**Square-flange servo motor with holding brake and absolute encoder**

**Who and why**
- For a brand that sells small robot arms online, as the wrist motor.
- Arms ship assembled and unpowered. A wrist that sags in transit, or a lost position, comes back as a return.

**Performance**
- 350 W at 6,000 rpm on 200 V three-phase; 0.65 N m continuous at stall, 2.5 N m peak.
- With power off, holds 0.65 N m throughout the brake's life. Brake supply: 24 V ±10 %, 0.5 A at most.
- Knows its angle at switch-on and counts turns while off. Supplies: 5 V, and a 6 V battery.
- Shaft bears 200 N sideways, 10 mm from its tip, and 50 N inward. Bearings last 20,000 h at 6,000 rpm.

**Fit (gearbox is fixed)**
- Flange 60 mm square; pilot 50 h7, 3 mm high; four M5 screws on a 70 mm circle, driven from the motor's side.
- Shaft 9 h6, ending 25 mm from the mounting face; keyway 3 wide, 1.8 deep, 20 long, open at the tip; M3 end thread.
- At most 135 mm behind the mounting face. Connectors on one side, within 45 mm of the shaft's axis.
- At most 1.6 kg.

**Environment and safety**
- 0 to 40 °C, IP65 with plugs on, gearbox oil at the shaft.
- Any metal in the case is earthed. Plugs can't be swapped or reversed.

**Service**
- A repair depot can change the encoder's electronics without disturbing the shaft.

**Business**
- 30,000 a year; factory cost about 95 dollars.
- Maker: a small-motor factory. Tooling must pay back in the first year. Assembly is at benches with hand-fed presses, and hand wiring is its bottleneck.

## Design

**What the wrist asks for**

At 6,000 rpm, 350 W is 350 / 628 = 0.56 N m, so the 0.65 N m at stall sizes the winding. The side load acts 23.5 mm ahead of the front bearing's centre and 108.3 mm ahead of the rear one's. With 84.8 mm between them, the front bearing takes 200 × 108.3 / 84.8 = 255 N and the rear one 55 N.

**1. Let the stator be the outer wall**

A tube round the stator is the usual layout. With 3 mm walls inside 60 mm it would leave a 54 mm round stack, which could still carry the flux. But it adds a long bored casting and a joint in the heat's path. The cost aim decides against it. The laminations are the wall, 59.4 mm across, clamped between two aluminium castings by four M3 × 55 screws. Nine round 54 mm sheets at each end form spigots that centre the castings.

Hollow corners leave room for the M5 heads. A 3 mm spring pin clocks the stack to both castings; at peak torque it would see 2,500 / 31 = 81 N if it worked alone.

**2. Put the brake between the bearings**

The order from the flange is seal, front bearing, stator, brake, rear bearing, encoder. A brake behind the rear bearing would share its room with the encoder, and lining dust would reach the code disc. Here the shielded rear bearing stands between them. The length adds up to 26 (shield) + 23.8 (bare stack) + 50 (housing) + 0.8 (gasket) + 18.4 (cap) = 119 mm.

**3. Torque from a short winding**

Distributed coils cross one another at the ends and cost length. Twelve slots, eight poles and one coil on each tooth keep the end turns within 5.1 mm of the iron. The rotor is 30 mm across and 30.1 mm long, in a 31 mm bore. Continuous torque asks for a shear of 0.65 / (2 × 21.3 × 10⁻⁶ m³) = 15 kPa at its surface, which is moderate for a motor without a fan. Peak asks for 59 kPa.

Four 3.8 ohm coils lie in parallel in each phase, so 3 A makes 3 × 3² × 0.95 = 26 W of heat with cold copper. Magnets are bonded to an octagonal core under a 0.3 mm stainless sleeve.

**4. Take the wiring off the bench**

Twelve coils have 24 ends. Joining them by hand would load the factory's bottleneck. Instead each end is wrapped on a terminal pin, and one circuit board joins them all: its four inner layers are U, V, W and the star point. A plug with unevenly spaced receptacles connects the power leads, so phases can't be crossed there.

**5. Fix the shaft at the front**

The front bearing is held both ways by shoulders and circlips, so heat growth moves the encoder's end and not the gearbox's. A 6000 bearing, rated at 4.75 kN, would last (4,750 / 255)³ million turns, or 18,000 h, and loses. A 6002 at 5.6 kN gives about 29,000 h and suits a 15 mm seal.

The 608 at the rear slides in its bore under a 25 N wave washer. A shim picked from 0.5 to 1.5 mm takes up the stack's height, which varies by half a sheet.

The output end is weakest where its keyway stops. Taken there as a 7.2 mm round, it sees 200 × 10 / 36.6 = 55 MPa in bending and 34 MPa in torsion at peak. The keyway's notch about doubles the bending, to 110 MPa, against some 250 MPa that C45 stands in fatigue.

**6. A brake that needs no power to hold**

A permanent-magnet brake is compact, but it frees only within a band of coil current, and ours moves with heat and a ±10 % supply. Springs close this one and 24 V opens it. Six springs give 6 × 3.87 × 4.4 = 102 N. Two lining faces at a mean radius of 18.1 mm hold 0.35 × 102 × 2 × 0.0181 = 1.3 N m. If friction falls to 0.2 and the linings wear by 0.1 mm, 0.72 N m is left.

The 72 ohm coil draws 0.33 A. Its pull when hot and at 21.6 V is estimated at 210 N, still to be tested, against 107 N of springs with the brake open. The disc floats on a square hub. The hub's play (0.5°) and the armature's (0.4°) add up to at most 0.9° at the shaft.

**7. Read the angle by light**

The brake's coil leaks field along the shaft, so a magnetic angle sensor would need shielding. A reflective optical chip reads a glass disc across 1.7 mm. The optics would drain the battery, so with power off only two magnetic latches and a sleeping controller are to run, and a small ring magnet gives them the turns. These chips have yet to be laid out on the board. The metal carrier for the board is centred in the rear bearing's bore, so disc and chip share one datum.

**8. Keep oil and water out, and the earth whole**

- The lip seal's spring side faces the gearbox oil.
- 1 mm O-rings are squeezed by 25 % at the stack's end faces and by 28 % under the sockets. The cap's gasket is squeezed by 20 %.
- Vacuum varnish and paint seal the stack between its sheets.
- The earth pin leads the power pins by 1.2 mm. Its lead ends on a bare spot face in the shield; the spring pin and tie screws carry the earth on to the welded stack and the housing.
- Metal inserts for the plugs' screws, or screws through the feedback socket, would sit in plastic with no path to earth. So the sockets have M2 threads moulded in, and the feedback socket is glued to the cap, under a clamp that squeezes its O-ring until the glue has set.
- The three shrouds differ: a ribbed rectangle, a keyed round and a larger keyed rectangle.

**How the pieces are made**

- Shield and housing: die-cast A380, with drafted walls and 0.5 mm of stock on the end faces, then turned and drilled.
- Laminations: stamped 0.35 mm M270-35A.
- Shaft and brake hub: turned C45; the shaft's seats are ground.
- Brake body: cold-formed C10C, then turned and drilled.
- Armature and brake plate: stamped DC01, ground flat.
- Cap, sockets, insulators, former: moulded PBT-GF30, drafted; the sockets' threads are formed on cores that unscrew.
- Contact pins: headed brass, gilded.
- Bought: bearings, shaft seal, circlips, magnets, code disc, optical chip, screws.

**Order of assembly**

1. Weld the stack, insulate and wind it, solder on the connection board, then varnish and paint.
2. Bond core, magnets, sleeve and balance rings to the shaft, fit the hub, and balance.
3. Fit front bearing, circlip, wired power socket and earth tag to the shield. Press this onto the bare rotor, on the bearing's inner ring alone, and fit the shaft's circlip.
4. With the flange down, lower the stator over the rotor, push on the phase plug 30 mm from home, and close.
5. Build the brake into the housing and fit the brake socket. Centre and clock the disc with a square mandrel. Lower it; 24 V frees the disc as the hub's 0.5 mm lead-in meets it. Fit the tie screws.
6. Measure, fit the shim, and press on the rear bearing.
7. Fit wave washer, carrier, code wheel and board. Plug in the harness, close the cap, with its feedback socket already glued on, and teach the zero.
8. Press in the shaft seal over a sleeve.

For service, four cap screws, one plug and three board screws free the electronics. The harness has a loop that lets the cap swing aside.

**Check against the brief**

- 350 W, 0.65 and 2.5 N m: to be tested, with the winding's heat at 40 °C.
- Holding 0.65 N m: not yet shown. The 0.72 N m at friction 0.2 and 0.1 mm of wear assumes springs at nominal force; they may be at most 9 % weaker, and that tolerance has to be agreed with their maker. The friction is to be tested.
- Brake supply: current met, 0.33 A at 24 V, and 0.40 A at 26.4 V and 0 °C. Freeing at 21.6 V, hot and with worn linings, is to be tested.
- Angle at switch-on: not yet met. Disc and optical chip are provided, but the chip's 3.3 V supply, and the controller and RS-485 driver that pass on its reading, must be added to the board.
- Turns while off: missed. The ring magnet is provided, but the turn counter's chips, their places and their drain have to be worked out, and counting beside the open brake is to be tested.
- Shaft loads: met, sideways by the sum in step 5, and inward with 50 N on a 6002 rated at 2.8 kN static. 20,000 h: met for the bearings' fatigue, about 29,000 h at the front; the grease's life is to be tested.
- Gearbox fit: met, with a 49.99 mm pilot 3 mm high, four 5.5 mm holes on 70 mm, and a 9 mm shaft ending 25 mm out, its keyway 3 × 1.8 × 20 mm and its end thread M3.
- Size: met, 119 mm behind the face and 40.4 mm to the furthest socket.
- Mass: met, 1.4 kg.
- IP65 and gearbox oil: to be tested, above all the laminated wall.
- Earth: a path is provided to shield, stack and housing; its resistance is to be tested. No loose metal sits in the plastic sockets; how well their moulded threads and the glue hold plugs and seals is to be tested. Keyed plugs: met.
- Encoder service: met; the zero must be taught again.
- Safe battery change: missed. The battery must be changed with the power on. Beside the controller's 200 V that risks a shock, so a capacitor on the encoder board must keep the count with the power off, even if the battery is flat, until the controller's own charge has died away and a new battery is in; its size has to be worked out from that time and the turn counter's drain.
- 30,000 a year: dies and moulds for the repeated pieces suit it; the bench time for about 120 motors a day is to be tested.
- 95 dollars: not costed. The stack as wall, the connection board and the die-cast ends serve it. The tooling's payback isn't costed either; both sums are due before release.

Trade-offs I accept:

- The brake has no adjuster and is estimated to free only up to a gap of about 0.3 mm, against 0.2 new. It is for holding, not for repeated stops. Emergency stops wear it too, so how many of them fit into 0.1 mm of wear is still to be worked out.
- Changing it means drawing off the housing and rear bearing together.
- An inward push above 25 N overcomes the preload, and the shaft then shifts by the front bearing's play.
- The winding has no heat sensor; the amplifier's current-time limit guards it.

I haven't yet drawn the capacitor in the model below. It, the turn counter's chips and those that pass on the angle hold up the release.

design.py (build123d, millimetres) builds the pieces and their assembly, and ends with product, the parts list, where each made piece names the folder of its shop programs. Its other words: bodies: what moves as one, the first standing still; joins: how the copies of a body hold; joints: a tree, each at 0 in the pose drawn; after: joints that move first; stops: copies that meet at the end of a range; springs: their two ends; cables: drawn only; order: each copy with the way it comes from, and how far; show: about six seconds of the product at work; yearly: how many are made in a year; spec: the ratings, loads, sizes and flows of such a product; drives: what moves each axis; tools: tool points with their payload. Part 1 of 2:

FILE: design.py
"""Square flange AC servo motor, 60 mm, 350 W at 6000 rpm, with holding brake and absolute optical encoder.

It stands on its encoder cap with the shaft up; the three sockets face +x."""
import math

from build123d import *


# Mounting face: 60 mm servo flange, pilot 50 h7, four holes for M5 on PCD 70
FACE_Z = 119  # from the foot of the cap to the mounting face
FLANGE, FLANGE_T, FLANGE_CLIP, FLANGE_BREAK = 60, 5.5, 3.7, 0.2
PILOT_D, PILOT_H = 49.99, 3
MOUNT_PCD, MOUNT_HOLE, MOUNT_CSK = 70, 5.5, 6.4
MOUNT_XY = MOUNT_PCD / 2 * math.cos(math.radians(45))
RELIEF_R, LOBE_R = 5, 1.5  # hollow corners for the mounting screws' heads, and the ridges beside them
TIE_X, TIE_Y, TIE_L = 16.1, 26.5, 55
NOTCH_W, NOTCH_DEPTH, NOTCH_DRAFT = 7.3, 4, 5
TIE_SEAT_D, SPOT_STOCK = 6, 0.3  # bare, spot-faced seats under the tie screws' heads
LEAD_IN, DRAFT, CAST_STOCK = 0.3, 1, 0.5

# Metric threads: pitch, clearance hole
PITCH = {2: 0.4, 2.5: 0.45, 3: 0.5}
CLEAR = {2: 2.4, 2.5: 2.9, 3: 3.4}
DRILL_POINT = 140

# Front shield
SHIELD_L = 26
SHIELD_CEILING, SHIELD_CORE_DRAFT = 3, 2
SHIELD_BORE_DEPTH = 12.5  # bored past the connection ring, to keep 1.5 of air round its pins
SEAL_D, SEAL_OD, SEAL_W, SEAL_SUNK = 15, 26, 5, 0.5
SEAL_TRACK_D = 14.92  # 15 h11: the front bearing passes over it freely
SEAL_GRIP, PLUG_SEAL_GRIP = 0.2, 0.4  # by which these rubber parts are tight
LAND_D, LAND_T = 24, 1.5  # between seal and bearing
FRONT_BEARING, FRONT_SEAT_D = (15, 32, 9), 31.99  # 6002 in a 32 M7 seat
BOSS_D, BOSS_END = 37.6, 16.5
BORE_CLIP_T, BORE_CLIP_GROOVE, BORE_CLIP_SLOT = 1.2, 33.7, 1.3  # DIN 472
SHAFT_CLIP_T, SHAFT_CLIP_GROOVE, SHAFT_CLIP_SLOT = 1, 14.3, 1.1  # DIN 471
EARTH_R, EARTH_ANGLE, EARTH_BOSS_W, EARTH_SEAT_D, EARTH_DEPTH, EARTH_THREAD = 22.6, -110, 6.4, 6.5, 6.5, 6
TAG_T, TAG_REACH, TAG_TURN, EARTH_WASHER_T = 0.3, 10.5, 103, 0.4
SEAL_FLOOR = PILOT_H - SEAL_SUNK - SEAL_W
BEARING_TOP = SEAL_FLOOR - LAND_T
BEARING_FOOT = BEARING_TOP - FRONT_BEARING[2]
LAND_WAIST = SEAL_FLOOR - LAND_T / 2

# Stator: 12 slots, one of them on +x; the stack is the outer wall, and its round end laminations are the shields' spigots
STATOR_W, SHEET, STATOR_SHEETS, END_SHEETS = 59.4, 0.35, 68, 9  # the sheets are stacked to height, within half a sheet
SLOTS, BORE_D, TOOTH_W, SHOE_X, YOKE_X, SLOT_MOUTH, SLOT_R = 12, 31, 4.4, 16.5, 24.4, 2, 0.4
WELD_ANGLE, WELD_R, WELD_DEPTH = 15, 0.6, 0.4  # four notches behind teeth take the stack's weld seams
SPIGOT_D, SPIGOT_PLAY, SPIGOT_DEPTH, CAVITY_D = 54, 0.06, 3.7, 53.4
CORD, STATOR_RING_D, GLAND_D, GLAND_DEPTH = 1, 55, 56.9, 0.75  # O-rings of 1 mm cord, squeezed against the stack's flat faces
DOWEL_AT, DOWEL_D, DOWEL_L = (-26.5, 16), 3, 32  # ISO 8752
PEG_R, PEG_D, PEG_L, PEG_HOLE, PEG_ANGLES = 25.6, 1.2, 1.8, 1.5, (45, 105, -105, -45)
INSULATOR_D, INSULATOR_T, RIM_H, POST_H = 52.6, 2.2, 5.2, 4.4
LINER_T, LINER_LIP_X, WEDGE_T, WEDGE_EDGE = 0.25, 15.8, 0.4, 2.7
TURNS, COIL_OHMS = 156, 3.8
NEEDLE_LANE, END_TURNS = 1.2, (2, 2.9)  # end turns' height at the shoe and at the yoke
TERMINAL_X, TERMINAL_Y, TERMINAL_D, TERMINAL_L = 24.75, 2.2, 0.6, 6  # two on each tooth
TERMINAL_FOOT, WRAP_FLOOR, WRAP_D, WRAP_NOTCH = 2, 3.9, 1.2, 2  # heights above the iron, and the wire's wraps
RING_OD, RING_ID, RING_NOTCH, BOARD_T, RING_HOLE = 52.2, 39.4, (22.7, 6.2), 1.6, 0.8  # connection ring
RING_PEG_D, RING_PEG_HOLE, RING_PEG_ANGLES = 1, 1.1, (45, -105)
PHASE_ANGLE, PHASE_X, PHASE_YS = 150, 21.5, (0, -6.8, 4.4)  # U, V, W: spaced unevenly, which keys their plug
PLUG_W, PLUG_H, PLUG_WEB, PLUG_MOUTH = 4.2, 8.2, 2, 2
STACK_SHEETS = STATOR_SHEETS + 2 * END_SHEETS
STACK_L = STACK_SHEETS * SHEET
STATOR_TOP = FACE_Z - SHIELD_L
STACK_TOP = STATOR_TOP + END_SHEETS * SHEET
STACK_FOOT = STACK_TOP - STACK_L
STACK_MID = STACK_TOP - STACK_L / 2
HOUSING_TOP = STATOR_TOP - STATOR_SHEETS * SHEET
RING_Z = STACK_TOP + RIM_H
RING_TOP = RING_Z + BOARD_T
DOWEL_OUT = (DOWEL_L - STATOR_SHEETS * SHEET) / 2
COIL_X = (SHOE_X + LINER_T + WEDGE_T + 0.05, YOKE_X - LINER_T - 0.05)
TEETH = [360 / SLOTS * (k + 0.5) for k in range(SLOTS)]

# Rotor: 8 surface magnets under a sleeve, air gap 0.5; their crown holds the cogging to about 1 % of the rated torque
POLES, CORE_AF, CORE_BORE, CORE_RIB = 8, 23.4, 14, (0.9, 0.6)
MAGNET_W, MAGNET_CROWN, MAGNET_GLUE = 8.6, 10, 0.1
SLEEVE_D, SLEEVE_T = 30, 0.3
BALANCE_D, BALANCE_T = 28, 2.5
TAB_W, TAB_DEPTH, CORE_KEYWAY_DEPTH = 2.9, 1, 1.2

# Rear housing
HOUSING_L, HOUSING_DRAFT = 50, 0.7
BRAKE_FLOOR, HOUSING_CORE_DRAFT, REGISTER_H, HOUSING_WALL = 39, 1.6, 2, 3
REAR_BEARING = (8, 22, 7)  # 608
SHIM = (8, 14, 1)  # DIN 988; picked from 0.5 to 1.5 to suit the stack, it sets the bearing's preload and the encoder's gap
REAR_BOSS_D, RECESS_D, CARRIER_BOSS_D = 28, 52.2, 6
TIE_THREAD, CAP_THREAD, CARRIER_THREAD = 10.5, 5.5, 4.8
BACK_Z = HOUSING_TOP - HOUSING_L

# Holding brake: six springs close it, 24 V opens it
BRAKE_D, BRAKE_H, BRAKE_BORE, BRAKE_R = 50, 18, 12, 22.4  # BRAKE_R carries the screws
BRAKE_REGISTER, BRAKE_RIM_D, SHIM_ROOM = 7.2, 49.6, (15.5, 1.5)
GROOVE_ID, GROOVE_OD, GROOVE_DEPTH, LEAD_SLOT, POTTING_H = 26, 39, 14.5, 8, 14.2
FORMER_T, FORMER_H, FORMER_PLAY, FORMER_DRAFT, BRAKE_COIL_D = 0.8, 13.8, 0.15, 0.1, 38.2
BLOCK_X, BLOCK_T, BLOCK_PLAY, BLOCK_WALL = 20.2, 4.4, 0.06, 1.3  # the terminal block in the lead slot
SPRINGS, SPRING_R, SPRING_D, SPRING_WIRE, SPRING_COILS, SPRING_FREE = 6, 22.15, 3.5, 0.6, 14, 16.6
POCKET_D, POCKET_DEPTH = 3.8, 12
BRAKE_GAP, ARMATURE_T, DISC_T, LINING_T, PLATE_T = 0.2, 3.8, 1.4, 1.3, 2.3
DISC_D, LINING_ID, PLATE_BORE, HUB_ROOM = 40.4, 32, 30, (22, 1.5)
SPACER_D, SPACER_BORE, GUIDE_W, GUIDE_END_PLAY = 4, 2.6, 4.15, 0.2
HUB_D, HUB_L, HUB_BORE = 21, 10, 11
HUB_AF, HUB_R, HUB_SQUARE_L, HUB_LEAD_IN, HUB_PLAY = 16, 2.5, 6, 0.5, 0.05  # the disc may lie 1 either way of its place on the square
HUB_KEY_W, HUB_KEY_L, HUB_KEY_DEPTH, HUB_KEYWAY_TO = 4, 8, 2.5, 7.3  # DIN 6885
BRAKE_SCREWS, SPRING_START = (60, 180, 300), 30
SPACER_L = BRAKE_GAP + ARMATURE_T + DISC_T + 2 * LINING_T
BRAKE_Z = HOUSING_TOP - BRAKE_FLOOR
POLE_Z = BRAKE_Z + BRAKE_H
ARMATURE_Z = POLE_Z + BRAKE_GAP
DISC_Z = ARMATURE_Z + ARMATURE_T + LINING_T
PLATE_Z = POLE_Z + SPACER_L
GROOVE_Z = POLE_Z - GROOVE_DEPTH

# Encoder: the receiver lights the disc itself and reads it by reflection, across a gap of 1.7
WAVE_H, WAVE_PRESS, WAVE_T = 1.2, 0.3, 0.25  # the wave washer is 2 high when free, and is drawn pressing into the bearing
CARRIER_D, CARRIER_T, CARRIER_BORE, CARRIER_SPIGOT, CARRIER_PLAY = 49.6, 2.5, 17.5, 1.8, 0.03
CARRIER_R, CARRIER_SCREWS, CARRIER_POSTS, CARRIER_DOWELS = 21.8, (0, 120, 240), (60, 180, 300), (90, 270)
CARRIER_POST_D, CARRIER_POST_END, BOARD_THREAD = 4.6, 7.1, 5
SMALL_PIN_D, SMALL_PIN_L, BOARD_DOWEL_OUT = 2, 4, 1.5  # ISO 2338: two locate the board, and one drives the code wheel
TRACK_R, CODE_D, CODE_BORE, CODE_T, CODE_PLAY, CODE_DROP = 16.7, 37, 10, 1, 0.1, 6.5  # CODE_DROP: below the rear bearing
CODE_HUB_D, CODE_FLANGE_D, CODE_FLANGE_T, CODE_HUB_L, CODE_HUB_BORE, CODE_HUB_WEB = 11.5, 16, 1.5, 9.2, 7, 2.5
CODE_HUB_RELIEF, HUB_PIN_DROP, HUB_PIN_TIP, STUB_KEYWAY = (8.6, 0.8), 2.7, 2.7, (2.03, 1)
TURN_MAGNET_D, TURN_MAGNET_T = 14, 1.5
BOARD_D, BOARD_BORE, BOARD_FLAT, BOARD_HOLE, BOARD_DOWEL_HOLE = 49.6, 9, 19.5, 2.2, 2.05
HARNESS_X, HARNESS_PITCH, HARNESS_H = -13, 1.25, 5.7
WAVE_Z = BACK_Z + CARRIER_SPIGOT
REAR_BEARING_Z = WAVE_Z + WAVE_H
CODE_Z = REAR_BEARING_Z - CODE_DROP - CODE_T
BOARD_Z = BACK_Z - CARRIER_POST_END - BOARD_T

# Encoder cap
CAP_W, CAP_WALL, CAP_FLANGE_T, CAP_NOTCH_R = 58.8, 2, 3, 3.3
GASKET_T, GASKET_GAP, GASKET_BORE, STOP_D = 1, 0.8, 50.4, 5.2
CAP_PEG_AT, CAP_PEG_D, CAP_PEG_L, CAP_PEG_HOLE = (-25.9, 12), 2.6, 3, 3  # lets the cap on one way only
CAP_H = BACK_Z - GASKET_GAP

# Shaft: 9 h6 with a DIN 6885 keyway and an M3 end thread
SHAFT_OUT, OUTPUT_D, TIP_CHAMFER, STEP_CHAMFER, ROOT_R = 25, 9, 0.4, 0.5, 0.4
KEY_W, KEYWAY_L, KEYWAY_DEPTH, KEY_ANGLE = 3, 20, 1.8, -69
END_CSK, END_THREAD = 3.7, 8
STEP_LEAD_INS = {"neck": 0.1, "rear seat": 0.5}  # where they aren't LEAD_IN; the rear bearing's shoulder stays flat out to 10.6
TIP_Z = FACE_Z + SHAFT_OUT
COLLAR_FOOT = STACK_TOP + BALANCE_T
HUB_TOP = STACK_FOOT - BALANCE_T - 1.8
CODE_HUB_FOOT = REAR_BEARING_Z - CODE_HUB_L
STEPS = {  # diameter, and the height at which it ends
    "output": (OUTPUT_D, FACE_Z + PILOT_H),
    "seal track": (SEAL_TRACK_D, FACE_Z + BEARING_TOP + SHAFT_CLIP_SLOT),
    "clip groove": (SHAFT_CLIP_GROOVE, FACE_Z + BEARING_TOP),
    "front seat": (15.01, FACE_Z + BEARING_FOOT),
    "collar": (18, COLLAR_FOOT),
    "core seat": (13.95, HUB_TOP),
    "hub seat": (10.96, HUB_TOP - HUB_L - 1),
    "neck": (10.8, REAR_BEARING_Z + REAR_BEARING[2] + SHIM[2]),
    "rear seat": (8.005, REAR_BEARING_Z + 0.5),
    "stub": (6.99, CODE_HUB_FOOT + CODE_HUB_WEB + 1),
}
SHAFT_L = TIP_Z - STEPS["stub"][1]

# Sockets, each in its own frame: z outward from the seat, x along the flange's edge, y along the shaft
SOCKET_H, SOCKET_FLOOR = 15, 2
NOSE_D, NOSE_L, WINDOW_D, RING_GROOVE_D, RING_GROOVE_DEPTH = 10, 1.5, 10.2, 12.8, 0.72
PIN_D, PIN_HOLE, PIN_COLLAR = 1.2, 1.3, (1.9, 0.6)
CONTACT_PIN, BRAKE_PIN, POWER_PIN, EARTH_PIN = (4.6, 6), (4.6, 9.8), (5.5, 1.6), (6.7, 1.6)  # tip and tail from the collar's back; earth leads by 1.2
RECEPTACLE_D, RECEPTACLE_L, RECEPTACLE_DEPTH, RECEPTACLE_FLANGE, RECEPTACLE_TAIL = 2.1, 4.2, 3.7, (2.4, 0.3), (0.8, 1)
RECEPTACLE_PLAY = 0.1  # for its epoxy
PLUG_THREAD = 2  # M2 for the plugs' screws, moulded in the plastic, where a metal insert would have no earth
POWER_SEAT, POWER_Z, POWER_W, POWER_BASE, POWER_CLIP = 29.5, FACE_Z - 14, 33, 4, 2.5
EAR_IN, EAR_OUT, EAR_H, EAR_TOP, EAR_CLIP = 8.2, 15.3, 14, 8.9, 1.5
SHROUD, SHROUD_TOP, SHROUD_WALL, SHROUD_R = (13, 9), 7, 1.2, 1.6
RIB_X, RIB_W, RIB_H = 5, 1.6, 1.2
DIP_W, DIP_DEPTH, DIP_FROM = 7.2, 0.8, 1.6
PLUG_SEAL, PLUG_SEAL_T, PLUG_LIP = (16, 13.4), 1.6, (0.9, 0.5)
PIN_X, PIN_Y, BARRIER_T, EARTH_KEY = 2.2, 1.85, 0.9, 1.6  # each power pin stands in a cell of its own
POWER_NOSE_L, WELL_D, WELL_FLOOR = 3, 2.2, 0.5  # and its lead is soldered on in a well, which is filled with epoxy
SOCKET_FIX, SOCKET_GRIP, SOCKET_THREAD, HEAD_ROOM = (12.3, 3.2), 2, 3.6, 4.2  # power and brake socket; the threads are blind
BRAKE_SEAT, BRAKE_SOCKET_Z, BRAKE_SOCKET_W, BRAKE_BASE, BRAKE_SHROUD_D = 29.2, GROOVE_Z + POTTING_H / 2, 32, 4.4, 10.2
FEEDBACK_SEAT, FEEDBACK_Z, FEEDBACK_W = CAP_W / 2, 10.5, 35
FEEDBACK_SHROUD, FEEDBACK_TOP, FEEDBACK_EAR, FEEDBACK_EAR_TOP = (16.4, 14), 11, (23.4, 5.4), 10.3
FEEDBACK_MOUTH, FEEDBACK_PIN_R, FEEDBACK_THREAD_X = (11.6, 10), 2.8, 9.3

# Leads' slack
INNER_LANE, OUTER_LANE, LEAD_BEND, LEAD_LEAN = 20.6, 23.4, 3.9, 45  # three radii, and the angle at which the leads leave the socket
HARNESS_LOOP = (14, 14, 5.5)  # start, reach and radius

UP = (Align.CENTER, Align.CENTER, Align.MIN)
DOWN = (Align.CENTER, Align.CENTER, Align.MAX)
TIES = [(sx * TIE_X, sy * TIE_Y) for sx, sy in ((1, 1), (-1, 1), (-1, -1), (1, -1))]
POWER_PINS = [(PIN_X, -PIN_Y), (PIN_X, PIN_Y), (-PIN_X, -PIN_Y), (-PIN_X, PIN_Y)]  # U, V, W, earth
BRAKE_PINS = [(PIN_X, 0), (-PIN_X, 0)]


def tan(angle):
    return math.tan(math.radians(angle))


def polar(radius, angle):
    return radius * math.cos(math.radians(angle)), radius * math.sin(math.radians(angle))


def diagonal(x, y):
    return [(x, y), (-x, -y)]


def turned(x, y, angle):
    return tuple(Vector(x, y).rotate(Axis.Z, angle))[:2]


FEEDBACK_PINS = [polar(FEEDBACK_PIN_R, 60 * k + 15) for k in range(6)]
TERMINALS = [turned(TERMINAL_X, y, tooth) for tooth in TEETH for y in (-TERMINAL_Y, TERMINAL_Y)]  # start and finish of each coil
PHASE_PINS = [turned(PHASE_X, y, PHASE_ANGLE) for y in PHASE_YS]


def side(seat, height):
    """The seat of a socket on the +x side."""
    return Plane(origin=(seat, 0, height), x_dir=(0, 1, 0), z_dir=(1, 0, 0))


def section(*points):
    """Half a section (radius, height), to revolve about z."""
    with BuildSketch(Plane.XZ) as half:
        with BuildLine():
            Polyline(*points, close=True)
        make_face()
    return half.sketch


def ring_section(inner, outer, height, inside=0.0, outside=0.0, foot=0.0):
    """Half the section of a ring, with the chamfers of its bore and its rim."""
    r, big, top = inner / 2, outer / 2, foot + height
    points = [(r, foot + inside), (r + inside, foot), (big - outside, foot), (big, foot + outside),
              (big, top - outside), (big - outside, top), (r + inside, top), (r, top - inside)]
    return section(*dict.fromkeys(points))


def drilled(d, depth):
    """A blind hole from z = 0 down, with the drill's point."""
    with BuildPart() as hole:
        revolve(section((0, 0), (d / 2, 0), (d / 2, -depth), (0, -depth - d / 2 / tan(DRILL_POINT / 2))), Axis.Z)
    return hole.part


def tapped(d, depth):
    """A blind thread from z = 0 down, drilled two pitches deeper."""
    with BuildPart() as hole:
        add(drilled(d - PITCH[d], depth + 2 * PITCH[d]))
        Cylinder(d / 2, depth, align=DOWN)
    return hole.part


def body_outline(width):
    """The motor's section: a square with hollow corners."""
    with BuildSketch() as outline:
        Rectangle(width, width)
        with GridLocations(2 * MOUNT_XY + 2 * RELIEF_R, 2 * MOUNT_XY + 2 * RELIEF_R, 2, 2):
            RectangleRounded(4 * RELIEF_R, 4 * RELIEF_R, RELIEF_R, mode=Mode.SUBTRACT)
        fillet([v for v in outline.vertices() if max(abs(v.X), abs(v.Y)) > width / 2 - 0.01], LOBE_R)
    return outline.sketch


def seat_contour(face, way, depth):
    """The O-ring's recess and the seat of the stator's spigot in a casting's open end; way points into the casting."""
    seat, gland = (SPIGOT_D + SPIGOT_PLAY) / 2, GLAND_D / 2
    points = [(gland, -1), (gland, GLAND_DEPTH), (seat + LEAD_IN, GLAND_DEPTH), (seat, GLAND_DEPTH + LEAD_IN), (seat, depth), (seat - 1.1, depth)]
    return [(r, face + way * deep) for r, deep in points]


def spigot_seat(face, way, depth):
    """What is turned off that end."""
    (gland, air), *bore = seat_contour(face, way, depth)
    return section((45, air), (45, face), (gland, face), *bore, (bore[-1][0], air))


# ---------------------------------------------------------------- front end

def flange_outline(width, clip):
    with BuildSketch() as outline:
        Rectangle(width, width)
        chamfer(outline.vertices(), clip)
    return outline.sketch


def front_casting():
    """The front shield as cast, with its machining stock. The mounting face is z = 0; the die parts under the flange."""
    top, foot, core = PILOT_H + CAST_STOCK, -SHIELD_L - CAST_STOCK, tan(SHIELD_CORE_DRAFT)
    seat, seal, land = FRONT_BEARING[1] / 2 - 0.3, SEAL_OD / 2 - 0.3, LAND_D / 2 - CAST_STOCK
    with BuildPart() as casting:
        with BuildSketch(Plane.XY.offset(-FLANGE_T)):
            add(flange_outline(FLANGE, FLANGE_CLIP))
        extrude(amount=FLANGE_T + CAST_STOCK, taper=DRAFT)
        with BuildSketch(Plane.XY.offset(-FLANGE_T)):
            add(body_outline(FLANGE))
        extrude(amount=foot + FLANGE_T, taper=DRAFT)
        revolve(section((0, 0), (PILOT_D / 2 + 0.6, 0), (PILOT_D / 2 + 0.4, top), (0, top)), Axis.Z)
        fillet(casting.edges().filter_by(GeomType.CIRCLE).filter_by_position(Axis.Z, CAST_STOCK - 0.01, CAST_STOCK + 0.01), 0.6)
        with BuildSketch(Plane.XY.offset(SPOT_STOCK - NOTCH_DEPTH)):  # notches for the tie screws' heads
            with Locations(*[(x, y + math.copysign(5, y)) for x, y in TIES]):
                SlotCenterToCenter(10, NOTCH_W - 2 * (NOTCH_DEPTH - SPOT_STOCK) * tan(NOTCH_DRAFT), rotation=90)
        notches = extrude(amount=NOTCH_DEPTH + 2 * CAST_STOCK, taper=-NOTCH_DRAFT, mode=Mode.PRIVATE)
        add([notch.fillet(0.5, notch.faces().sort_by(Axis.Z)[0].edges()) for notch in notches.solids()], mode=Mode.SUBTRACT)
        with BuildSketch(Plane.XZ) as room:  # room for end turns and leads round the bearing boss
            with BuildLine():
                Polyline((0, foot), (CAVITY_D / 2, foot), (CAVITY_D / 2 + (foot + SHIELD_CEILING) * core, -SHIELD_CEILING),
                         (BOSS_D / 2 + (BOSS_END - SHIELD_CEILING) * core, -SHIELD_CEILING), (BOSS_D / 2, -BOSS_END - CAST_STOCK),
                         (seat, -BOSS_END - CAST_STOCK), (seat - 0.5, BEARING_TOP - CAST_STOCK), (land + 0.1, BEARING_TOP - CAST_STOCK),
                         (land, LAND_WAIST), (land + 0.1, SEAL_FLOOR + CAST_STOCK), (seal - 0.4, SEAL_FLOOR + CAST_STOCK),
                         (seal, top), (0, top), close=True)
            make_face()
            fillet([v for v in room.vertices() if abs(v.Y + SHIELD_CEILING) < 0.01], 1)
            fillet([room.vertices().sort_by_distance(p)[0] for p in ((seat, BEARING_TOP), (seal, SEAL_FLOOR + CAST_STOCK))], 0.5)
        revolve(axis=Axis.Z, mode=Mode.SUBTRACT)
        with BuildSketch(Plane.XY.offset(-EARTH_DEPTH - SPOT_STOCK)):  # earth boss, a bridge from wall to bearing boss
            with Locations(Location(polar(EARTH_R, EARTH_ANGLE), EARTH_ANGLE)):
                Rectangle(9, EARTH_BOSS_W)
        extrude(amount=EARTH_DEPTH - SHIELD_CEILING + 1, taper=-3)
    return casting.part


def make_front_shield():
    pilot, seal, land, seat = PILOT_D / 2, SEAL_OD / 2, LAND_D / 2, FRONT_SEAT_D / 2
    clip = BEARING_FOOT - BORE_CLIP_SLOT
    with BuildPart() as shield:
        add(front_casting())
        revolve(section((45, 0), (pilot, 0), (pilot, PILOT_H - LEAD_IN), (pilot - LEAD_IN, PILOT_H), (0, PILOT_H), (0, 5), (45, 5)), Axis.Z, mode=Mode.SUBTRACT)
        revolve(section((0, PILOT_H), (seal + 0.15, PILOT_H), (seal, PILOT_H - SEAL_SUNK), (seal, SEAL_FLOOR), (land, SEAL_FLOOR), (land, BEARING_TOP),
                        (seat, BEARING_TOP), (seat, BEARING_FOOT), (BORE_CLIP_GROOVE / 2, BEARING_FOOT), (BORE_CLIP_GROOVE / 2, clip), (seat, clip),
                        (seat, LEAD_IN - BOSS_END), (seat + LEAD_IN, -BOSS_END), (22, -BOSS_END), (22, -SHIELD_L), (0, -SHIELD_L)), Axis.Z, mode=Mode.SUBTRACT)
        revolve(spigot_seat(-SHIELD_L, 1, SHIELD_BORE_DEPTH), Axis.Z, mode=Mode.SUBTRACT)
        face = shield.faces().filter_by(Plane.XY).filter_by_position(Axis.Z, -0.01, 0.01).sort_by(SortBy.AREA)[-1]
        chamfer([e for e in face.outer_wire().edges().filter_by(GeomType.LINE) if max(abs(e.center().X), abs(e.center().Y)) > FLANGE / 2 - 0.2
                 or abs(e.center().X) > MOUNT_XY], FLANGE_BREAK)
        with PolarLocations(MOUNT_PCD / 2, 4, 45):
            CounterSinkHole(MOUNT_HOLE / 2, MOUNT_CSK / 2, FLANGE_T, 90)
        with Locations(*TIES):
            Cylinder(TIE_SEAT_D / 2, NOTCH_DEPTH, align=DOWN, mode=Mode.SUBTRACT)
            Cylinder(CLEAR[3] / 2, SHIELD_L, align=DOWN, mode=Mode.SUBTRACT)
        with Locations(Location((*DOWEL_AT, -SHIELD_L), (180, 0, 0))):
            add(drilled(DOWEL_D, DOWEL_OUT + 0.5), mode=Mode.SUBTRACT)
        with Locations(Location((*polar(EARTH_R, EARTH_ANGLE), -EARTH_DEPTH), (180, 0, 0))):
            Cylinder(EARTH_SEAT_D / 2, 1, align=UP, mode=Mode.SUBTRACT)  # spot face, left bare
            add(tapped(3, EARTH_THREAD), mode=Mode.SUBTRACT)
        with Locations(side(POWER_SEAT, POWER_Z - FACE_Z).location):  # seat, window and threads of the power socket
            Box(FLANGE, SOCKET_H + 1, 2, align=UP, mode=Mode.SUBTRACT)
            Cylinder(WINDOW_D / 2, 6, align=DOWN, mode=Mode.SUBTRACT)
            with Locations(*diagonal(*SOCKET_FIX)):
                add(tapped(2, SOCKET_THREAD), mode=Mode.SUBTRACT)
    return shield.part


def make_shaft_seal():
    """Its open side, with the garter spring, faces the gearbox's oil."""
    r, big, lip, web = SEAL_D / 2, (SEAL_OD + SEAL_GRIP) / 2, SEAL_W - 1, 1.2
    with BuildPart() as seal:
        revolve(section((r + 1.1, 0), (big - 0.4, 0), (big, 0.6), (big, SEAL_W - 0.3), (big - 0.3, SEAL_W), (big - 1.1, SEAL_W), (big - 1.2, SEAL_W - 0.5),
                        (big - 1.7, SEAL_W - 0.6), (big - 1.8, web), (r + 1.9, web), (r + 1.7, web + 0.5), (r + 1.9, lip - 1), (r + 2.8, lip - 0.7), (r + 2.8, lip),
                        (r + 0.9, lip), (SEAL_TRACK_D / 2, lip - 1.1), (r + 1, web)), Axis.Z)
        with BuildSketch(Plane.XZ):
            with Locations((r + 2.3, lip - 1.3)):
                Circle(0.55)
        revolve(axis=Axis.Z)
        with Locations((0, 0, lip)), PolarLocations(r + 2.3, 5), GridLocations(0, 1.3, 1, 2):
            Box(0.9, 0.3, 0.15, align=UP)
    return seal.part


def make_inner_ring(bore, outside, width):
    with BuildPart() as ring:
        revolve(ring_section(bore, bore + 0.32 * (outside - bore), width, inside=LEAD_IN), Axis.Z)
    return ring.part


def make_outer_ring(bore, outside, width):
    """With its balls and both shields."""
    with BuildPart() as ring:
        revolve(ring_section(outside - 0.33 * (outside - bore), outside, width, outside=LEAD_IN), Axis.Z)
        revolve(ring_section(bore + 0.32 * (outside - bore) + 0.1, outside - 1, width - 0.6, foot=0.3), Axis.Z)
    return ring.part


def make_bore_circlip():
    outer, lug, back, hole, gap = BORE_CLIP_GROOVE / 2, 5.4, 3.2, 2.5, 6.6
    reach, across = outer - lug + hole, gap / 2 + hole
    turn = math.asin(across / reach)
    with BuildPart() as ring:
        with BuildSketch() as flat:
            Circle(outer + back)
            with Locations((0, -0.2 * back)):
                Circle(outer - 0.8 * back, mode=Mode.SUBTRACT)
            with Locations(Location((0, 0, 0), (0, 0, math.degrees(turn)))), Locations((-gap / 4, -outer)):
                Rectangle(2 * hole + gap / 2, 2 * lug)
            mirror(about=Plane.YZ)
            Circle(outer, mode=Mode.INTERSECT)
            Rectangle(gap, 2 * outer, align=(Align.CENTER, Align.MAX), mode=Mode.SUBTRACT)
            fillet(flat.vertices(), 0.2 * back)
            with Locations(*[(way * across, -reach * math.cos(turn)) for way in (-1, 1)]):
                Circle(hole / 2, mode=Mode.SUBTRACT)
        extrude(amount=BORE_CLIP_T)
    return ring.part


def make_shaft_circlip():
    inner, lug, back, hole, wide, gap = SHAFT_CLIP_GROOVE / 2, 3.6, 2.2, 1.7, 3.4, 3.3
    across = gap / 2 + wide / 2
    with BuildPart() as ring:
        with BuildSketch() as flat:
            with Locations((0, 0.2 * back)):
                Circle(inner + 0.8 * back)
            with Locations((-across, -0.6 * inner), (across, -0.6 * inner)):
                Rectangle(wide, inner + lug, align=(Align.CENTER, Align.MAX))
            Circle(inner + lug, mode=Mode.INTERSECT)
            Circle(inner, mode=Mode.SUBTRACT)
            Rectangle(gap, inner + 2 * lug, align=(Align.CENTER, Align.MAX), mode=Mode.SUBTRACT)
            fillet(flat.vertices(), 0.15 * back)
            with Locations(*[(way * across, -math.sqrt((inner + lug - hole) ** 2 - across**2)) for way in (-1, 1)]):
                Circle(hole / 2, mode=Mode.SUBTRACT)
        extrude(amount=SHAFT_CLIP_T)
    return ring.part


def make_earth_tag():
    with BuildPart() as tag:
        with BuildSketch():
            Circle(2.75)
            with Locations((TAG_REACH / 2, 0)):
                SlotCenterToCenter(TAG_REACH, 3)
            Circle(1.6, mode=Mode.SUBTRACT)
            with Locations((TAG_REACH, 0)):
                Circle(0.7, mode=Mode.SUBTRACT)
        extrude(amount=TAG_T)
    return tag.part


def make_earth_washer():
    """DIN 6798 J, pressed flat."""
    with BuildPart() as washer:
        with BuildSketch():
            Circle(3)
            Circle(1.6, mode=Mode.SUBTRACT)
            with PolarLocations(1.6, 7):
                Rectangle(1.4, 0.3, mode=Mode.SUBTRACT)
        extrude(amount=EARTH_WASHER_T)
    return washer.part


# ---------------------------------------------------------------- stator

def between_teeth(near, far, flank):
    """A band across the slot on +x: from near to far along the teeth on both sides, and flank off their middles."""
    half = 180 / SLOTS
    lower = [turned(x, y, -half) for x, y in ((near, near * tan(half)), (near, flank), (far, flank), (far, far * tan(half)))]
    with BuildSketch() as band:
        with BuildLine():
            Polyline(*lower, *[(x, -y) for x, y in lower[2:0:-1]], close=True)
        make_face()
    return band.sketch


def slot_with_mouth():
    with BuildSketch() as slot:
        add(between_teeth(SHOE_X, YOKE_X, TOOTH_W / 2))
        fillet([v for v in slot.vertices() if abs(v.Y) > 0.1], SLOT_R)
        with Locations((SHOE_X, 0)):
            Rectangle(4, SLOT_MOUTH)
    return slot.sketch


def notched(outline, edge):
    """A lamination's outline with its four weld notches; one of them lies at that point of its edge."""
    with BuildSketch() as blank:
        add(outline)
        with GridLocations(2 * (edge[0] + WELD_R - WELD_DEPTH), 2 * edge[1], 2, 2):
            Circle(WELD_R, mode=Mode.SUBTRACT)
    return blank.sketch


def stator_outline():
    return notched(body_outline(STATOR_W), (STATOR_W / 2, STATOR_W / 2 * tan(WELD_ANGLE)))


def end_outline():
    with BuildSketch() as outline:
        Circle(SPIGOT_D / 2)
    return notched(outline.sketch, polar(SPIGOT_D / 2, WELD_ANGLE))


def make_stator_lamination():
    with BuildPart() as lamination:
        with BuildSketch():
            add(stator_outline())
            Circle(BORE_D / 2, mode=Mode.SUBTRACT)
            with PolarLocations(0, SLOTS):
                add(slot_with_mouth(), mode=Mode.SUBTRACT)
            with Locations(*TIES):
                Circle(CLEAR[3] / 2, mode=Mode.SUBTRACT)
            with Locations(DOWEL_AT):
                Circle(DOWEL_D / 2, mode=Mode.SUBTRACT)
        extrude(amount=SHEET)
    return lamination.part


def make_end_lamination():
    with BuildPart() as lamination:
        with BuildSketch():
            add(end_outline())
            Circle(BORE_D / 2, mode=Mode.SUBTRACT)
            with PolarLocations(0, SLOTS):
                add(slot_with_mouth(), mode=Mode.SUBTRACT)
            with Locations(*[polar(PEG_R, a) for a in PEG_ANGLES]):
                Circle(PEG_HOLE / 2, mode=Mode.SUBTRACT)
        extrude(amount=SHEET)
    return lamination.part


def make_slot_liner():
    """Its lips run out into the slot's mouth, and its cuffs stand as high as the end insulators."""
    with BuildPart() as liner:
        with BuildSketch():
            add(slot_with_mouth())
            offset(slot_with_mouth(), -LINER_T, mode=Mode.SUBTRACT)
            with Locations((LINER_LIP_X, 0)):
                Rectangle(4, 2 * SLOT_MOUTH, align=(Align.MAX, Align.CENTER), mode=Mode.SUBTRACT)
        extrude(amount=STACK_L / 2 + INSULATOR_T, both=True)
    return liner.part


def make_slot_wedge():
    """Shuts the slot's mouth and laps over the liner."""
    with BuildPart() as wedge:
        extrude(between_teeth(SHOE_X + LINER_T, SHOE_X + LINER_T + WEDGE_T, WEDGE_EDGE), amount=STACK_L / 2 + INSULATOR_T, both=True)
    return wedge.part


def make_end_insulator():
    """Covers the teeth's ends; rim and posts keep the end turns in. The front one's rim carries the terminal pins and the connection ring."""
    bore, post_end = BORE_D / 2 + 0.05, COIL_X[0] - 0.1
    with BuildPart() as insulator:
        with BuildSketch():
            Circle(INSULATOR_D / 2)
        extrude(amount=RIM_H, taper=0.5)
        with BuildSketch(Plane.XY.offset(INSULATOR_T)):
            RegularPolygon(YOKE_X - LINER_T, SLOTS, major_radius=False)
        extrude(amount=RIM_H, taper=-0.5, mode=Mode.SUBTRACT)
        with BuildSketch():
            RegularPolygon(bore, SLOTS, major_radius=False)
            with PolarLocations(0, SLOTS):
                add(slot_with_mouth())
        extrude(amount=INSULATOR_T, mode=Mode.SUBTRACT)
        with BuildSketch(Plane.XY.offset(INSULATOR_T)):
            with PolarLocations((bore + post_end) / 2, SLOTS, TEETH[0]):
                Rectangle(post_end - bore, TOOTH_W - 0.4)
        extrude(amount=POST_H - INSULATOR_T, taper=0.5)
        with Locations((0, 0, WRAP_FLOOR)), PolarLocations(TERMINAL_X, SLOTS, TEETH[0]), GridLocations(0, 2 * TERMINAL_Y, 1, 2):
            Box(4, WRAP_NOTCH, RIM_H, align=UP, mode=Mode.SUBTRACT)
            Cylinder(TERMINAL_D / 2, WRAP_FLOOR - TERMINAL_FOOT, align=DOWN, mode=Mode.SUBTRACT)
        with Locations(*[(*polar(TERMINAL_X, a), RIM_H) for a in RING_PEG_ANGLES]):
            Cylinder(RING_PEG_D / 2, BOARD_T, align=UP)
        with Locations(*[polar(PEG_R, a) for a in PEG_ANGLES]):
            Cylinder(PEG_D / 2, PEG_L, align=DOWN)
    return insulator.part


def make_terminal_pin():
    with BuildPart() as pin:
        Cylinder(TERMINAL_D / 2, TERMINAL_L, align=UP)
        chamfer(pin.edges().filter_by(GeomType.CIRCLE), 0.15)
    return pin.part


def make_stator_coil():
    """Wound round a tooth on +x; start and finish are wrapped round their terminal pins."""
    window = (TOOTH_W + 2 * LINER_T + 0.04, STACK_L + 2 * INSULATOR_T)
    with BuildPart() as coil:
        for x, build in zip(COIL_X, END_TURNS):
            with BuildSketch(Plane.YZ.offset(x)):
                RectangleRounded(2 * x * tan(180 / SLOTS) - NEEDLE_LANE, window[1] + 2 * build, build)
        loft()
        with BuildSketch(Plane.YZ):
            RectangleRounded(*window, 0.1)
        extrude(amount=YOKE_X, mode=Mode.SUBTRACT)
        with BuildSketch(Plane.XY.offset(STACK_L / 2 + WRAP_FLOOR + 0.1)):
            with Locations((TERMINAL_X, 0)), GridLocations(0, 2 * TERMINAL_Y, 1, 2):
                Circle(WRAP_D / 2)
                Rectangle(WRAP_D, 0.3, align=(Align.MAX, Align.CENTER))
                Circle(TERMINAL_D / 2, mode=Mode.SUBTRACT)
        extrude(amount=0.8)
    return coil.part


def ring_outline():
    """The notch lets the power socket's lower leads out."""
    with BuildSketch() as outline:
        Circle(RING_OD / 2)
        with Locations((RING_NOTCH[0], 0)):
            RectangleRounded(10, RING_NOTCH[1], 1, align=(Align.MIN, Align.CENTER), mode=Mode.SUBTRACT)
    return outline.sketch


def make_connection_ring():
    """Star point, U, V and W lie on its four inner layers; the faces carry only pads."""
    with BuildPart() as ring:
        with BuildSketch():
            add(ring_outline())
            Circle(RING_ID / 2, mode=Mode.SUBTRACT)
            with Locations(*TERMINALS):
                Circle(RING_HOLE / 2, mode=Mode.SUBTRACT)
            with Locations(*PHASE_PINS):
                Circle(PIN_HOLE / 2, mode=Mode.SUBTRACT)
            with Locations(*[polar(TERMINAL_X, a) for a in RING_PEG_ANGLES]):
                Circle(RING_PEG_HOLE / 2, mode=Mode.SUBTRACT)
        extrude(amount=BOARD_T)
    return ring.part


def make_phase_plug():
    """Stands on the connection ring, z = 0, with a receptacle over each of its three pins."""
    u, v, w = PHASE_YS
    with BuildPart() as plug:
        with BuildSketch():
            with Locations((0, (u + w) / 2)):
                SlotCenterToCenter(w - u, PLUG_W, rotation=90)
            with Locations((0, v)):
                Circle(PLUG_W / 2)
                Rectangle(PLUG_WEB, u - v, align=(Align.CENTER, Align.MIN))
        extrude(amount=PLUG_H, taper=0.5)
        with Locations(*[(0, y) for y in PHASE_YS]):
            Cylinder((RECEPTACLE_FLANGE[0] + RECEPTACLE_PLAY) / 2, PLUG_MOUTH + RECEPTACLE_FLANGE[1], align=UP, mode=Mode.SUBTRACT)
            Cylinder((RECEPTACLE_D + RECEPTACLE_PLAY) / 2, PLUG_H, align=UP, mode=Mode.SUBTRACT)
    return plug.part


# ---------------------------------------------------------------- rotor

def shaft_outline():
    """(radius, z) from the tip, at z = 0, to the stub's end; each step behind the collar has a lead-in on its free side."""
    names, points, top = list(STEPS), [], 0
    for k, name in enumerate(names):
        r, foot = STEPS[name][0] / 2, STEPS[name][1] - TIP_Z
        front = {"output": TIP_CHAMFER, "seal track": STEP_CHAMFER}.get(name, 0)
        below = STEPS[names[k + 1]][0] / 2 if k + 1 < len(names) else 0
        rear = min(STEP_LEAD_INS.get(name, LEAD_IN), r - below) if k > names.index("collar") else 0
        points += [(r - front, top), (r, top - front), (r, foot + rear), (r - rear, foot)]
        top = foot
    return list(dict.fromkeys((round(r, 3), round(z, 3)) for r, z in points))


KEYWAYS = {  # width, surface diameter, depth, and the centres of the two round ends
    "output": (KEY_W, OUTPUT_D, KEYWAY_DEPTH, KEY_W, KEY_W / 2 - KEYWAY_L),
    "rotor core": (KEY_W, STEPS["core seat"][0], CORE_KEYWAY_DEPTH, STACK_TOP + KEY_W / 6 - TIP_Z, HUB_TOP - KEY_W / 2 - TIP_Z),
    "brake hub": (HUB_KEY_W, HUB_BORE, HUB_KEY_DEPTH, HUB_TOP - (HUB_L - HUB_KEY_L + HUB_KEY_W) / 2 - TIP_Z, HUB_TOP - (HUB_L + HUB_KEY_L - HUB_KEY_W) / 2 - TIP_Z),
    "code wheel": (STUB_KEYWAY[0], CODE_HUB_BORE, STUB_KEYWAY[1], REAR_BEARING_Z - HUB_PIN_DROP + 1 - TIP_Z, -SHAFT_L - 1),
}


def make_shaft():
    """The tip is z = 0 and the keyways face +x."""
    with BuildPart() as shaft:
        revolve(section((0, 0), *shaft_outline(), (0, -SHAFT_L)), Axis.Z)
        root = shaft.edges().filter_by(GeomType.CIRCLE).filter_by_position(Axis.Z, PILOT_H - SHAFT_OUT - 0.01, PILOT_H - SHAFT_OUT + 0.01)
        fillet(root.sort_by(SortBy.RADIUS)[0], ROOT_R)
        for width, d, depth, upper, lower in KEYWAYS.values():
            with BuildSketch(Plane.YZ.offset(d / 2 - depth)):
                with Locations((0, (upper + lower) / 2)):
                    SlotCenterToCenter(upper - lower, width, rotation=90)
            extrude(amount=5, mode=Mode.SUBTRACT)
        with Locations(Location(), Location((0, 0, -SHAFT_L), (180, 0, 0))):  # the 60 degree mouths serve as centres
            add(tapped(3, END_THREAD), mode=Mode.SUBTRACT)
            Cone(0, END_CSK / 2, END_CSK / 2 / tan(30), align=DOWN, mode=Mode.SUBTRACT)
    return shaft.part


def core_outline():
    """An octagon, with a rib at each corner to space the magnets."""
    with BuildSketch() as outline:
        RegularPolygon(CORE_AF / 2, POLES, major_radius=False, rotation=180 / POLES)
        with PolarLocations(CORE_AF / 2 / math.cos(math.pi / POLES), POLES, 180 / POLES):
            RectangleRounded(2 * CORE_RIB[1], CORE_RIB[0], 0.25)
    return outline.sketch


def core_bore():
    """With the tab that lies in the shaft's keyway."""
    with BuildSketch() as bore:
        Circle(CORE_BORE / 2)
        with Locations((CORE_BORE / 2, 0)):
            RectangleRounded(2 * TAB_DEPTH, TAB_W, 0.3, mode=Mode.SUBTRACT)
    return bore.sketch


def make_rotor_lamination():
    with BuildPart() as lamination:
        with BuildSketch():
            add(core_outline())
            add(core_bore(), mode=Mode.SUBTRACT)
        extrude(amount=SHEET)
    return lamination.part


def make_magnet():
    with BuildPart() as magnet:
        with BuildSketch():
            with Locations((SLEEVE_D / 2 - SLEEVE_T - MAGNET_GLUE - MAGNET_CROWN, 0)):
                Circle(MAGNET_CROWN)
            with Locations((CORE_AF / 2, 0)):
                Rectangle(5, MAGNET_W, align=(Align.MIN, Align.CENTER), mode=Mode.INTERSECT)
        extrude(amount=STACK_L)
    return magnet.part


def make_magnet_sleeve():
    with BuildPart() as sleeve:
        revolve(ring_section(SLEEVE_D - 2 * SLEEVE_T, SLEEVE_D, STACK_L), Axis.Z)
    return sleeve.part


def make_balance_ring():
    with BuildPart() as ring:
        revolve(ring_section(CORE_BORE, BALANCE_D, BALANCE_T, inside=LEAD_IN), Axis.Z)
    return ring.part


def make_hub_key():
    with BuildPart() as key:
        with BuildSketch(Plane.YZ):
            SlotOverall(HUB_KEY_L, HUB_KEY_W, rotation=90)
        extrude(amount=HUB_KEY_W)
        chamfer(key.faces().filter_by(Plane.YZ).edges(), 0.2)
    return key.part

# ---------------------------------------------------------------- rear housing and brake

def rear_casting():
    """The rear housing as cast, with its machining stock. The face against the stator is z = 0; the die parts there."""
    foot, floor, roof = -HOUSING_L - CAST_STOCK, CAST_STOCK - BRAKE_FLOOR, -BRAKE_FLOOR - HOUSING_WALL
    ledge, register, seat = REGISTER_H - BRAKE_FLOOR, BRAKE_D / 2 - 0.4, REAR_BEARING[1] / 2 - 0.3
    with BuildPart() as casting:
        with BuildSketch(Plane.XY.offset(CAST_STOCK)):
            add(body_outline(FLANGE))
        extrude(amount=foot - CAST_STOCK, taper=HOUSING_DRAFT)
        revolve(section((0, CAST_STOCK), (CAVITY_D / 2, CAST_STOCK), (CAVITY_D / 2 + (ledge - CAST_STOCK) * tan(HOUSING_CORE_DRAFT), ledge),
                        (register, ledge), (register - 0.15, floor), (seat, floor), (seat - 0.3, roof - 2), (seat, foot), (0, foot)), Axis.Z, mode=Mode.SUBTRACT)
        with BuildSketch(Plane.XZ) as recess:  # cored from the back, round the bearing boss
            with BuildLine():
                Polyline((REAR_BOSS_D / 2 - 0.4, foot), (RECESS_D / 2, foot), (RECESS_D / 2 - 0.45, roof), (REAR_BOSS_D / 2, roof), close=True)
            make_face()
            fillet(recess.vertices().group_by(Axis.Y)[-1], 0.8)
        revolve(axis=Axis.Z, mode=Mode.SUBTRACT)
        with BuildSketch(Plane.XY.offset(foot)):  # bosses for the carrier's screws, run into the wall
            with PolarLocations(CARRIER_R + 1.8, len(CARRIER_SCREWS), CARRIER_SCREWS[0]):
                SlotCenterToCenter(3.6, CARRIER_BOSS_D - 0.6)
        extrude(amount=roof - foot + 0.5, taper=-2.5)
    return casting.part


def make_rear_housing():
    register, seat = BRAKE_D / 2 + 0.03, REAR_BEARING[1] / 2 + 0.005
    ledge = REGISTER_H - BRAKE_FLOOR
    with BuildPart() as housing:
        add(rear_casting())
        revolve(spigot_seat(0, -1, SPIGOT_DEPTH), Axis.Z, mode=Mode.SUBTRACT)
        revolve(section((0, ledge), (register + LEAD_IN, ledge), (register, ledge - LEAD_IN), (register, -BRAKE_FLOOR), (seat, -BRAKE_FLOOR),
                        (seat, LEAD_IN - HOUSING_L), (seat + LEAD_IN, -HOUSING_L), (45, -HOUSING_L), (45, -HOUSING_L - 1), (0, -HOUSING_L - 1)),
                Axis.Z, mode=Mode.SUBTRACT)
        with Locations(*TIES):
            add(tapped(3, TIE_THREAD), mode=Mode.SUBTRACT)
        with Locations(DOWEL_AT):
            add(drilled(DOWEL_D, DOWEL_OUT + 0.5), mode=Mode.SUBTRACT)
        with Locations(*[(*polar(BRAKE_R, a), -BRAKE_FLOOR) for a in BRAKE_SCREWS]):
            Cylinder(CLEAR[2.5] / 2, HOUSING_WALL + 1, align=DOWN, mode=Mode.SUBTRACT)
        with Locations(*[Location((*at, -HOUSING_L), (180, 0, 0)) for at in TIES]):
            add(tapped(3, CAP_THREAD), mode=Mode.SUBTRACT)
        with Locations(Location((*CAP_PEG_AT, -HOUSING_L), (180, 0, 0))):
            add(drilled(CAP_PEG_HOLE, CAP_PEG_L), mode=Mode.SUBTRACT)
        with Locations(*[Location((*polar(CARRIER_R, a), -HOUSING_L), (180, 0, 0)) for a in CARRIER_SCREWS]):
            add(tapped(2.5, CARRIER_THREAD), mode=Mode.SUBTRACT)
        with Locations(side(BRAKE_SEAT, BRAKE_SOCKET_Z - HOUSING_TOP).location):  # seat, window and threads of the brake socket
            Box(FLANGE, SOCKET_H + 1, 2, align=UP, mode=Mode.SUBTRACT)
            Cylinder(WINDOW_D / 2, 6, align=DOWN, mode=Mode.SUBTRACT)
            with Locations(*diagonal(*SOCKET_FIX)):
                add(tapped(2, SOCKET_THREAD), mode=Mode.SUBTRACT)
    return housing.part


def make_brake_body():
    bore, register, rim = BRAKE_BORE / 2, BRAKE_D / 2, BRAKE_RIM_D / 2
    with BuildPart() as body:
        revolve(section((bore, 0), (register - LEAD_IN, 0), (register, LEAD_IN), (register, BRAKE_REGISTER), (rim, BRAKE_REGISTER + LEAD_IN),
                        (rim, BRAKE_H - LEAD_IN), (rim - LEAD_IN, BRAKE_H), (bore, BRAKE_H)), Axis.Z)
        with BuildSketch(Plane.XY.offset(BRAKE_H)):  # the coil's groove, and the way out for its leads
            Circle(GROOVE_OD / 2)
            Circle(GROOVE_ID / 2, mode=Mode.SUBTRACT)
            with Locations((BRAKE_R, 0)):
                Rectangle(10, LEAD_SLOT)
        extrude(amount=-GROOVE_DEPTH, mode=Mode.SUBTRACT)
        Cylinder(SHIM_ROOM[0] / 2, SHIM_ROOM[1], align=UP, mode=Mode.SUBTRACT)
        with Locations((0, 0, BRAKE_H)), PolarLocations(SPRING_R, SPRINGS, SPRING_START):
            Cylinder(POCKET_D / 2, POCKET_DEPTH, align=DOWN, mode=Mode.SUBTRACT)
        with Locations(*[polar(BRAKE_R, a) for a in BRAKE_SCREWS]):
            Cylinder(2.5 / 2, BRAKE_H, align=UP, mode=Mode.SUBTRACT)  # M2.5
    return body.part


def winding_room(reach):
    """Half the section of the room between the former's flanges, out to that radius."""
    barrel, rim = GROOVE_ID / 2 + FORMER_PLAY + FORMER_DRAFT + FORMER_T, GROOVE_OD / 2 - FORMER_PLAY
    root, edge = FORMER_T + FORMER_DRAFT, FORMER_T + FORMER_DRAFT * (rim - reach) / (rim - barrel)
    return section((barrel, root), (reach, edge), (reach, FORMER_H - edge), (barrel, FORMER_H - root))


def make_coil_former():
    bore, rim = GROOVE_ID / 2 + FORMER_PLAY, GROOVE_OD / 2 - FORMER_PLAY
    with BuildPart() as former:
        revolve(section((bore + FORMER_DRAFT, 0), (rim, 0), (rim, FORMER_H), (bore + FORMER_DRAFT, FORMER_H), (bore, FORMER_H / 2)), Axis.Z)
        revolve(winding_room(rim), Axis.Z, mode=Mode.SUBTRACT)
    return former.part


def make_brake_coil():
    """Taped over; its two ends are soldered to the tails of the terminal block's receptacles."""
    with BuildPart() as coil:
        revolve(winding_room(BRAKE_COIL_D / 2), Axis.Z)
        with Locations(side(BLOCK_X + BLOCK_T - RECEPTACLE_L - RECEPTACLE_TAIL[1], POTTING_H / 2).location), Locations(*BRAKE_PINS):
            Cylinder(RECEPTACLE_TAIL[0] / 2, 1, align=DOWN)
    return coil.part


def make_terminal_block():
    """Dams the lead slot while the resin is poured, and holds the receptacles that the brake socket's pins go into; z points outward."""
    width, pocket = LEAD_SLOT - BLOCK_PLAY, POTTING_H / 2 - 2 * BLOCK_WALL - RECEPTACLE_D / 2
    with BuildPart() as block:
        with BuildSketch():
            Rectangle(width, POTTING_H)
        extrude(amount=BLOCK_T, taper=0.5)
        with BuildSketch(Plane.XY.offset(BLOCK_T)):
            with GridLocations(0, POTTING_H - 2 * BLOCK_WALL - pocket, 1, 2):
                RectangleRounded(width - 2 * BLOCK_WALL, pocket, 0.6)
        extrude(amount=BLOCK_WALL - BLOCK_T, taper=DRAFT, mode=Mode.SUBTRACT)
        with Locations(*[(*xy, BLOCK_T) for xy in BRAKE_PINS]):
            CounterBoreHole((RECEPTACLE_D + RECEPTACLE_PLAY) / 2, (RECEPTACLE_FLANGE[0] + RECEPTACLE_PLAY) / 2, RECEPTACLE_FLANGE[1], BLOCK_T)
    return block.part


def make_brake_potting():
    rim = GROOVE_OD / 2 - FORMER_PLAY
    with BuildPart() as potting:
        with BuildSketch():
            Circle(GROOVE_OD / 2)
            Rectangle(BLOCK_X, LEAD_SLOT, align=(Align.MIN, Align.CENTER))
            Circle(GROOVE_ID / 2, mode=Mode.SUBTRACT)
        extrude(amount=POTTING_H)
        Cylinder(rim, FORMER_H, align=UP, mode=Mode.SUBTRACT)
        with Locations(side(BLOCK_X, POTTING_H / 2).location), Locations(*BRAKE_PINS):
            Cylinder(RECEPTACLE_TAIL[0] / 2, 2, align=DOWN, mode=Mode.SUBTRACT)
    return potting.part


def make_brake_spring():
    """Its room as fitted; it is coiled to SPRING_FREE."""
    with BuildPart() as spring:
        revolve(ring_section(SPRING_D - 2 * SPRING_WIRE, SPRING_D, POCKET_DEPTH + BRAKE_GAP), Axis.Z)
    return spring.part


def slotted_disc(slot):
    """A brake plate's outline, with three slots open to the rim."""
    with BuildSketch() as outline:
        Circle(BRAKE_D / 2)
        with PolarLocations(BRAKE_R + 5 - GUIDE_END_PLAY, len(BRAKE_SCREWS), BRAKE_SCREWS[0]):
            SlotCenterToCenter(10, slot, mode=Mode.SUBTRACT)
        fillet([v for v in outline.vertices() if math.hypot(v.X, v.Y) > BRAKE_D / 2 - 0.01 and abs(v.Y) > 0.1], 1)
    return outline.sketch


def make_brake_armature():
    with BuildPart() as armature:
        with BuildSketch():
            add(slotted_disc(GUIDE_W))
            Circle(BRAKE_BORE / 2, mode=Mode.SUBTRACT)
        extrude(amount=ARMATURE_T)
        with Locations((0, 0, ARMATURE_T)):  # room for the hub's end
            Cylinder(HUB_ROOM[0] / 2, HUB_ROOM[1], align=DOWN, mode=Mode.SUBTRACT)
    return armature.part


def make_brake_plate():
    with BuildPart() as plate:
        with BuildSketch():
            add(slotted_disc(SPACER_BORE))
            Circle(PLATE_BORE / 2, mode=Mode.SUBTRACT)
        extrude(amount=PLATE_T)
    return plate.part


def make_brake_spacer():
    with BuildPart() as spacer:
        revolve(ring_section(SPACER_BORE, SPACER_D, SPACER_L), Axis.Z)
    return spacer.part


def hub_square(play=0.0):
    """A corner faces the keyway."""
    with BuildSketch() as square:
        RectangleRounded(HUB_AF + play, HUB_AF + play, HUB_R, rotation=45)
    return square.sketch


def make_brake_disc():
    with BuildPart() as disc:
        with BuildSketch():
            Circle(DISC_D / 2)
            add(hub_square(HUB_PLAY), mode=Mode.SUBTRACT)
        extrude(amount=DISC_T)
    return disc.part


def make_brake_lining():
    with BuildPart() as lining:
        revolve(ring_section(LINING_ID, DISC_D, LINING_T), Axis.Z)
    return lining.part


def make_brake_hub():
    with BuildPart() as hub:
        extrude(hub_square(), amount=HUB_SQUARE_L)
        chamfer(hub.faces().sort_by(Axis.Z)[0].edges(), HUB_LEAD_IN)  # finds the disc's square
        with Locations((0, 0, HUB_SQUARE_L)):
            Cylinder(HUB_D / 2, HUB_L - HUB_SQUARE_L, align=UP)
        with Locations(Location((0, 0, HUB_L)), Location((0, 0, 0), (180, 0, 0))):
            CounterSinkHole(HUB_BORE / 2, HUB_BORE / 2 + LEAD_IN, HUB_L, 90)
        Box(HUB_KEYWAY_TO, HUB_KEY_W, HUB_L, align=(Align.MIN, Align.CENTER, Align.MIN), mode=Mode.SUBTRACT)
    return hub.part


def make_shim():
    with BuildPart() as shim:
        revolve(ring_section(SHIM[0] + 0.06, *SHIM[1:]), Axis.Z)
    return shim.part


# ---------------------------------------------------------------- encoder

def make_wave_washer():
    wave = (WAVE_H + WAVE_PRESS - WAVE_T) / 2
    rims = [Edge.make_spline([(*polar(r, a), wave + wave * math.cos(math.radians(3 * a))) for a in range(0, 360, 10)], periodic=True) for r in (8.9, 10.8)]
    with BuildPart() as washer:
        extrude(Face.make_surface_from_curves(*rims), amount=WAVE_T, dir=(0, 0, 1))
    return washer.part


def carrier_casting():
    """The encoder carrier as cast. Its mounting face is z = 0; the die parts at the back of its plate."""
    rim, spigot, bore = CARRIER_D / 2, REAR_BEARING[1] / 2 + CAST_STOCK, CARRIER_BORE / 2
    with BuildPart() as casting:
        with BuildSketch(Plane.XZ) as half:
            with BuildLine():
                Polyline((bore - 0.3, -CARRIER_T), (rim, -CARRIER_T), (rim - 0.15, CAST_STOCK), (spigot, CAST_STOCK), (spigot - 0.15, CARRIER_SPIGOT),
                         (bore - 0.7, CARRIER_SPIGOT), close=True)
            make_face()
            fillet(half.vertices().sort_by_distance((spigot, CAST_STOCK))[0], 0.6)
        revolve(axis=Axis.Z)
        with Locations(*[(*polar(CARRIER_R, a), -CARRIER_T) for a in CARRIER_POSTS + CARRIER_DOWELS]):
            Cone(CARRIER_POST_D / 2, CARRIER_POST_D / 2 + 0.3, CARRIER_POST_END - CARRIER_T, align=DOWN)
    return casting.part


def make_encoder_carrier():
    spigot = (REAR_BEARING[1] - CARRIER_PLAY) / 2
    with BuildPart() as carrier:
        add(carrier_casting())
        revolve(section((30, 0), (spigot, 0), (spigot, CARRIER_SPIGOT - LEAD_IN), (spigot - LEAD_IN, CARRIER_SPIGOT), (CARRIER_BORE / 2, CARRIER_SPIGOT),
                        (CARRIER_BORE / 2, -CARRIER_T), (0, -CARRIER_T), (0, 5), (30, 5)), Axis.Z, mode=Mode.SUBTRACT)
        with Locations(*[polar(CARRIER_R, a) for a in CARRIER_SCREWS]):
            Cylinder(CLEAR[2.5] / 2, CARRIER_T, align=DOWN, mode=Mode.SUBTRACT)
        with Locations(*[polar(CARRIER_R, a) for a in CARRIER_DOWELS]):
            Cylinder(SMALL_PIN_D / 2, CARRIER_POST_END, align=DOWN, mode=Mode.SUBTRACT)
        with Locations(*[Location((*polar(CARRIER_R, a), -CARRIER_POST_END), (180, 0, 0)) for a in CARRIER_POSTS]):
            add(tapped(2, BOARD_THREAD), mode=Mode.SUBTRACT)
    return carrier.part
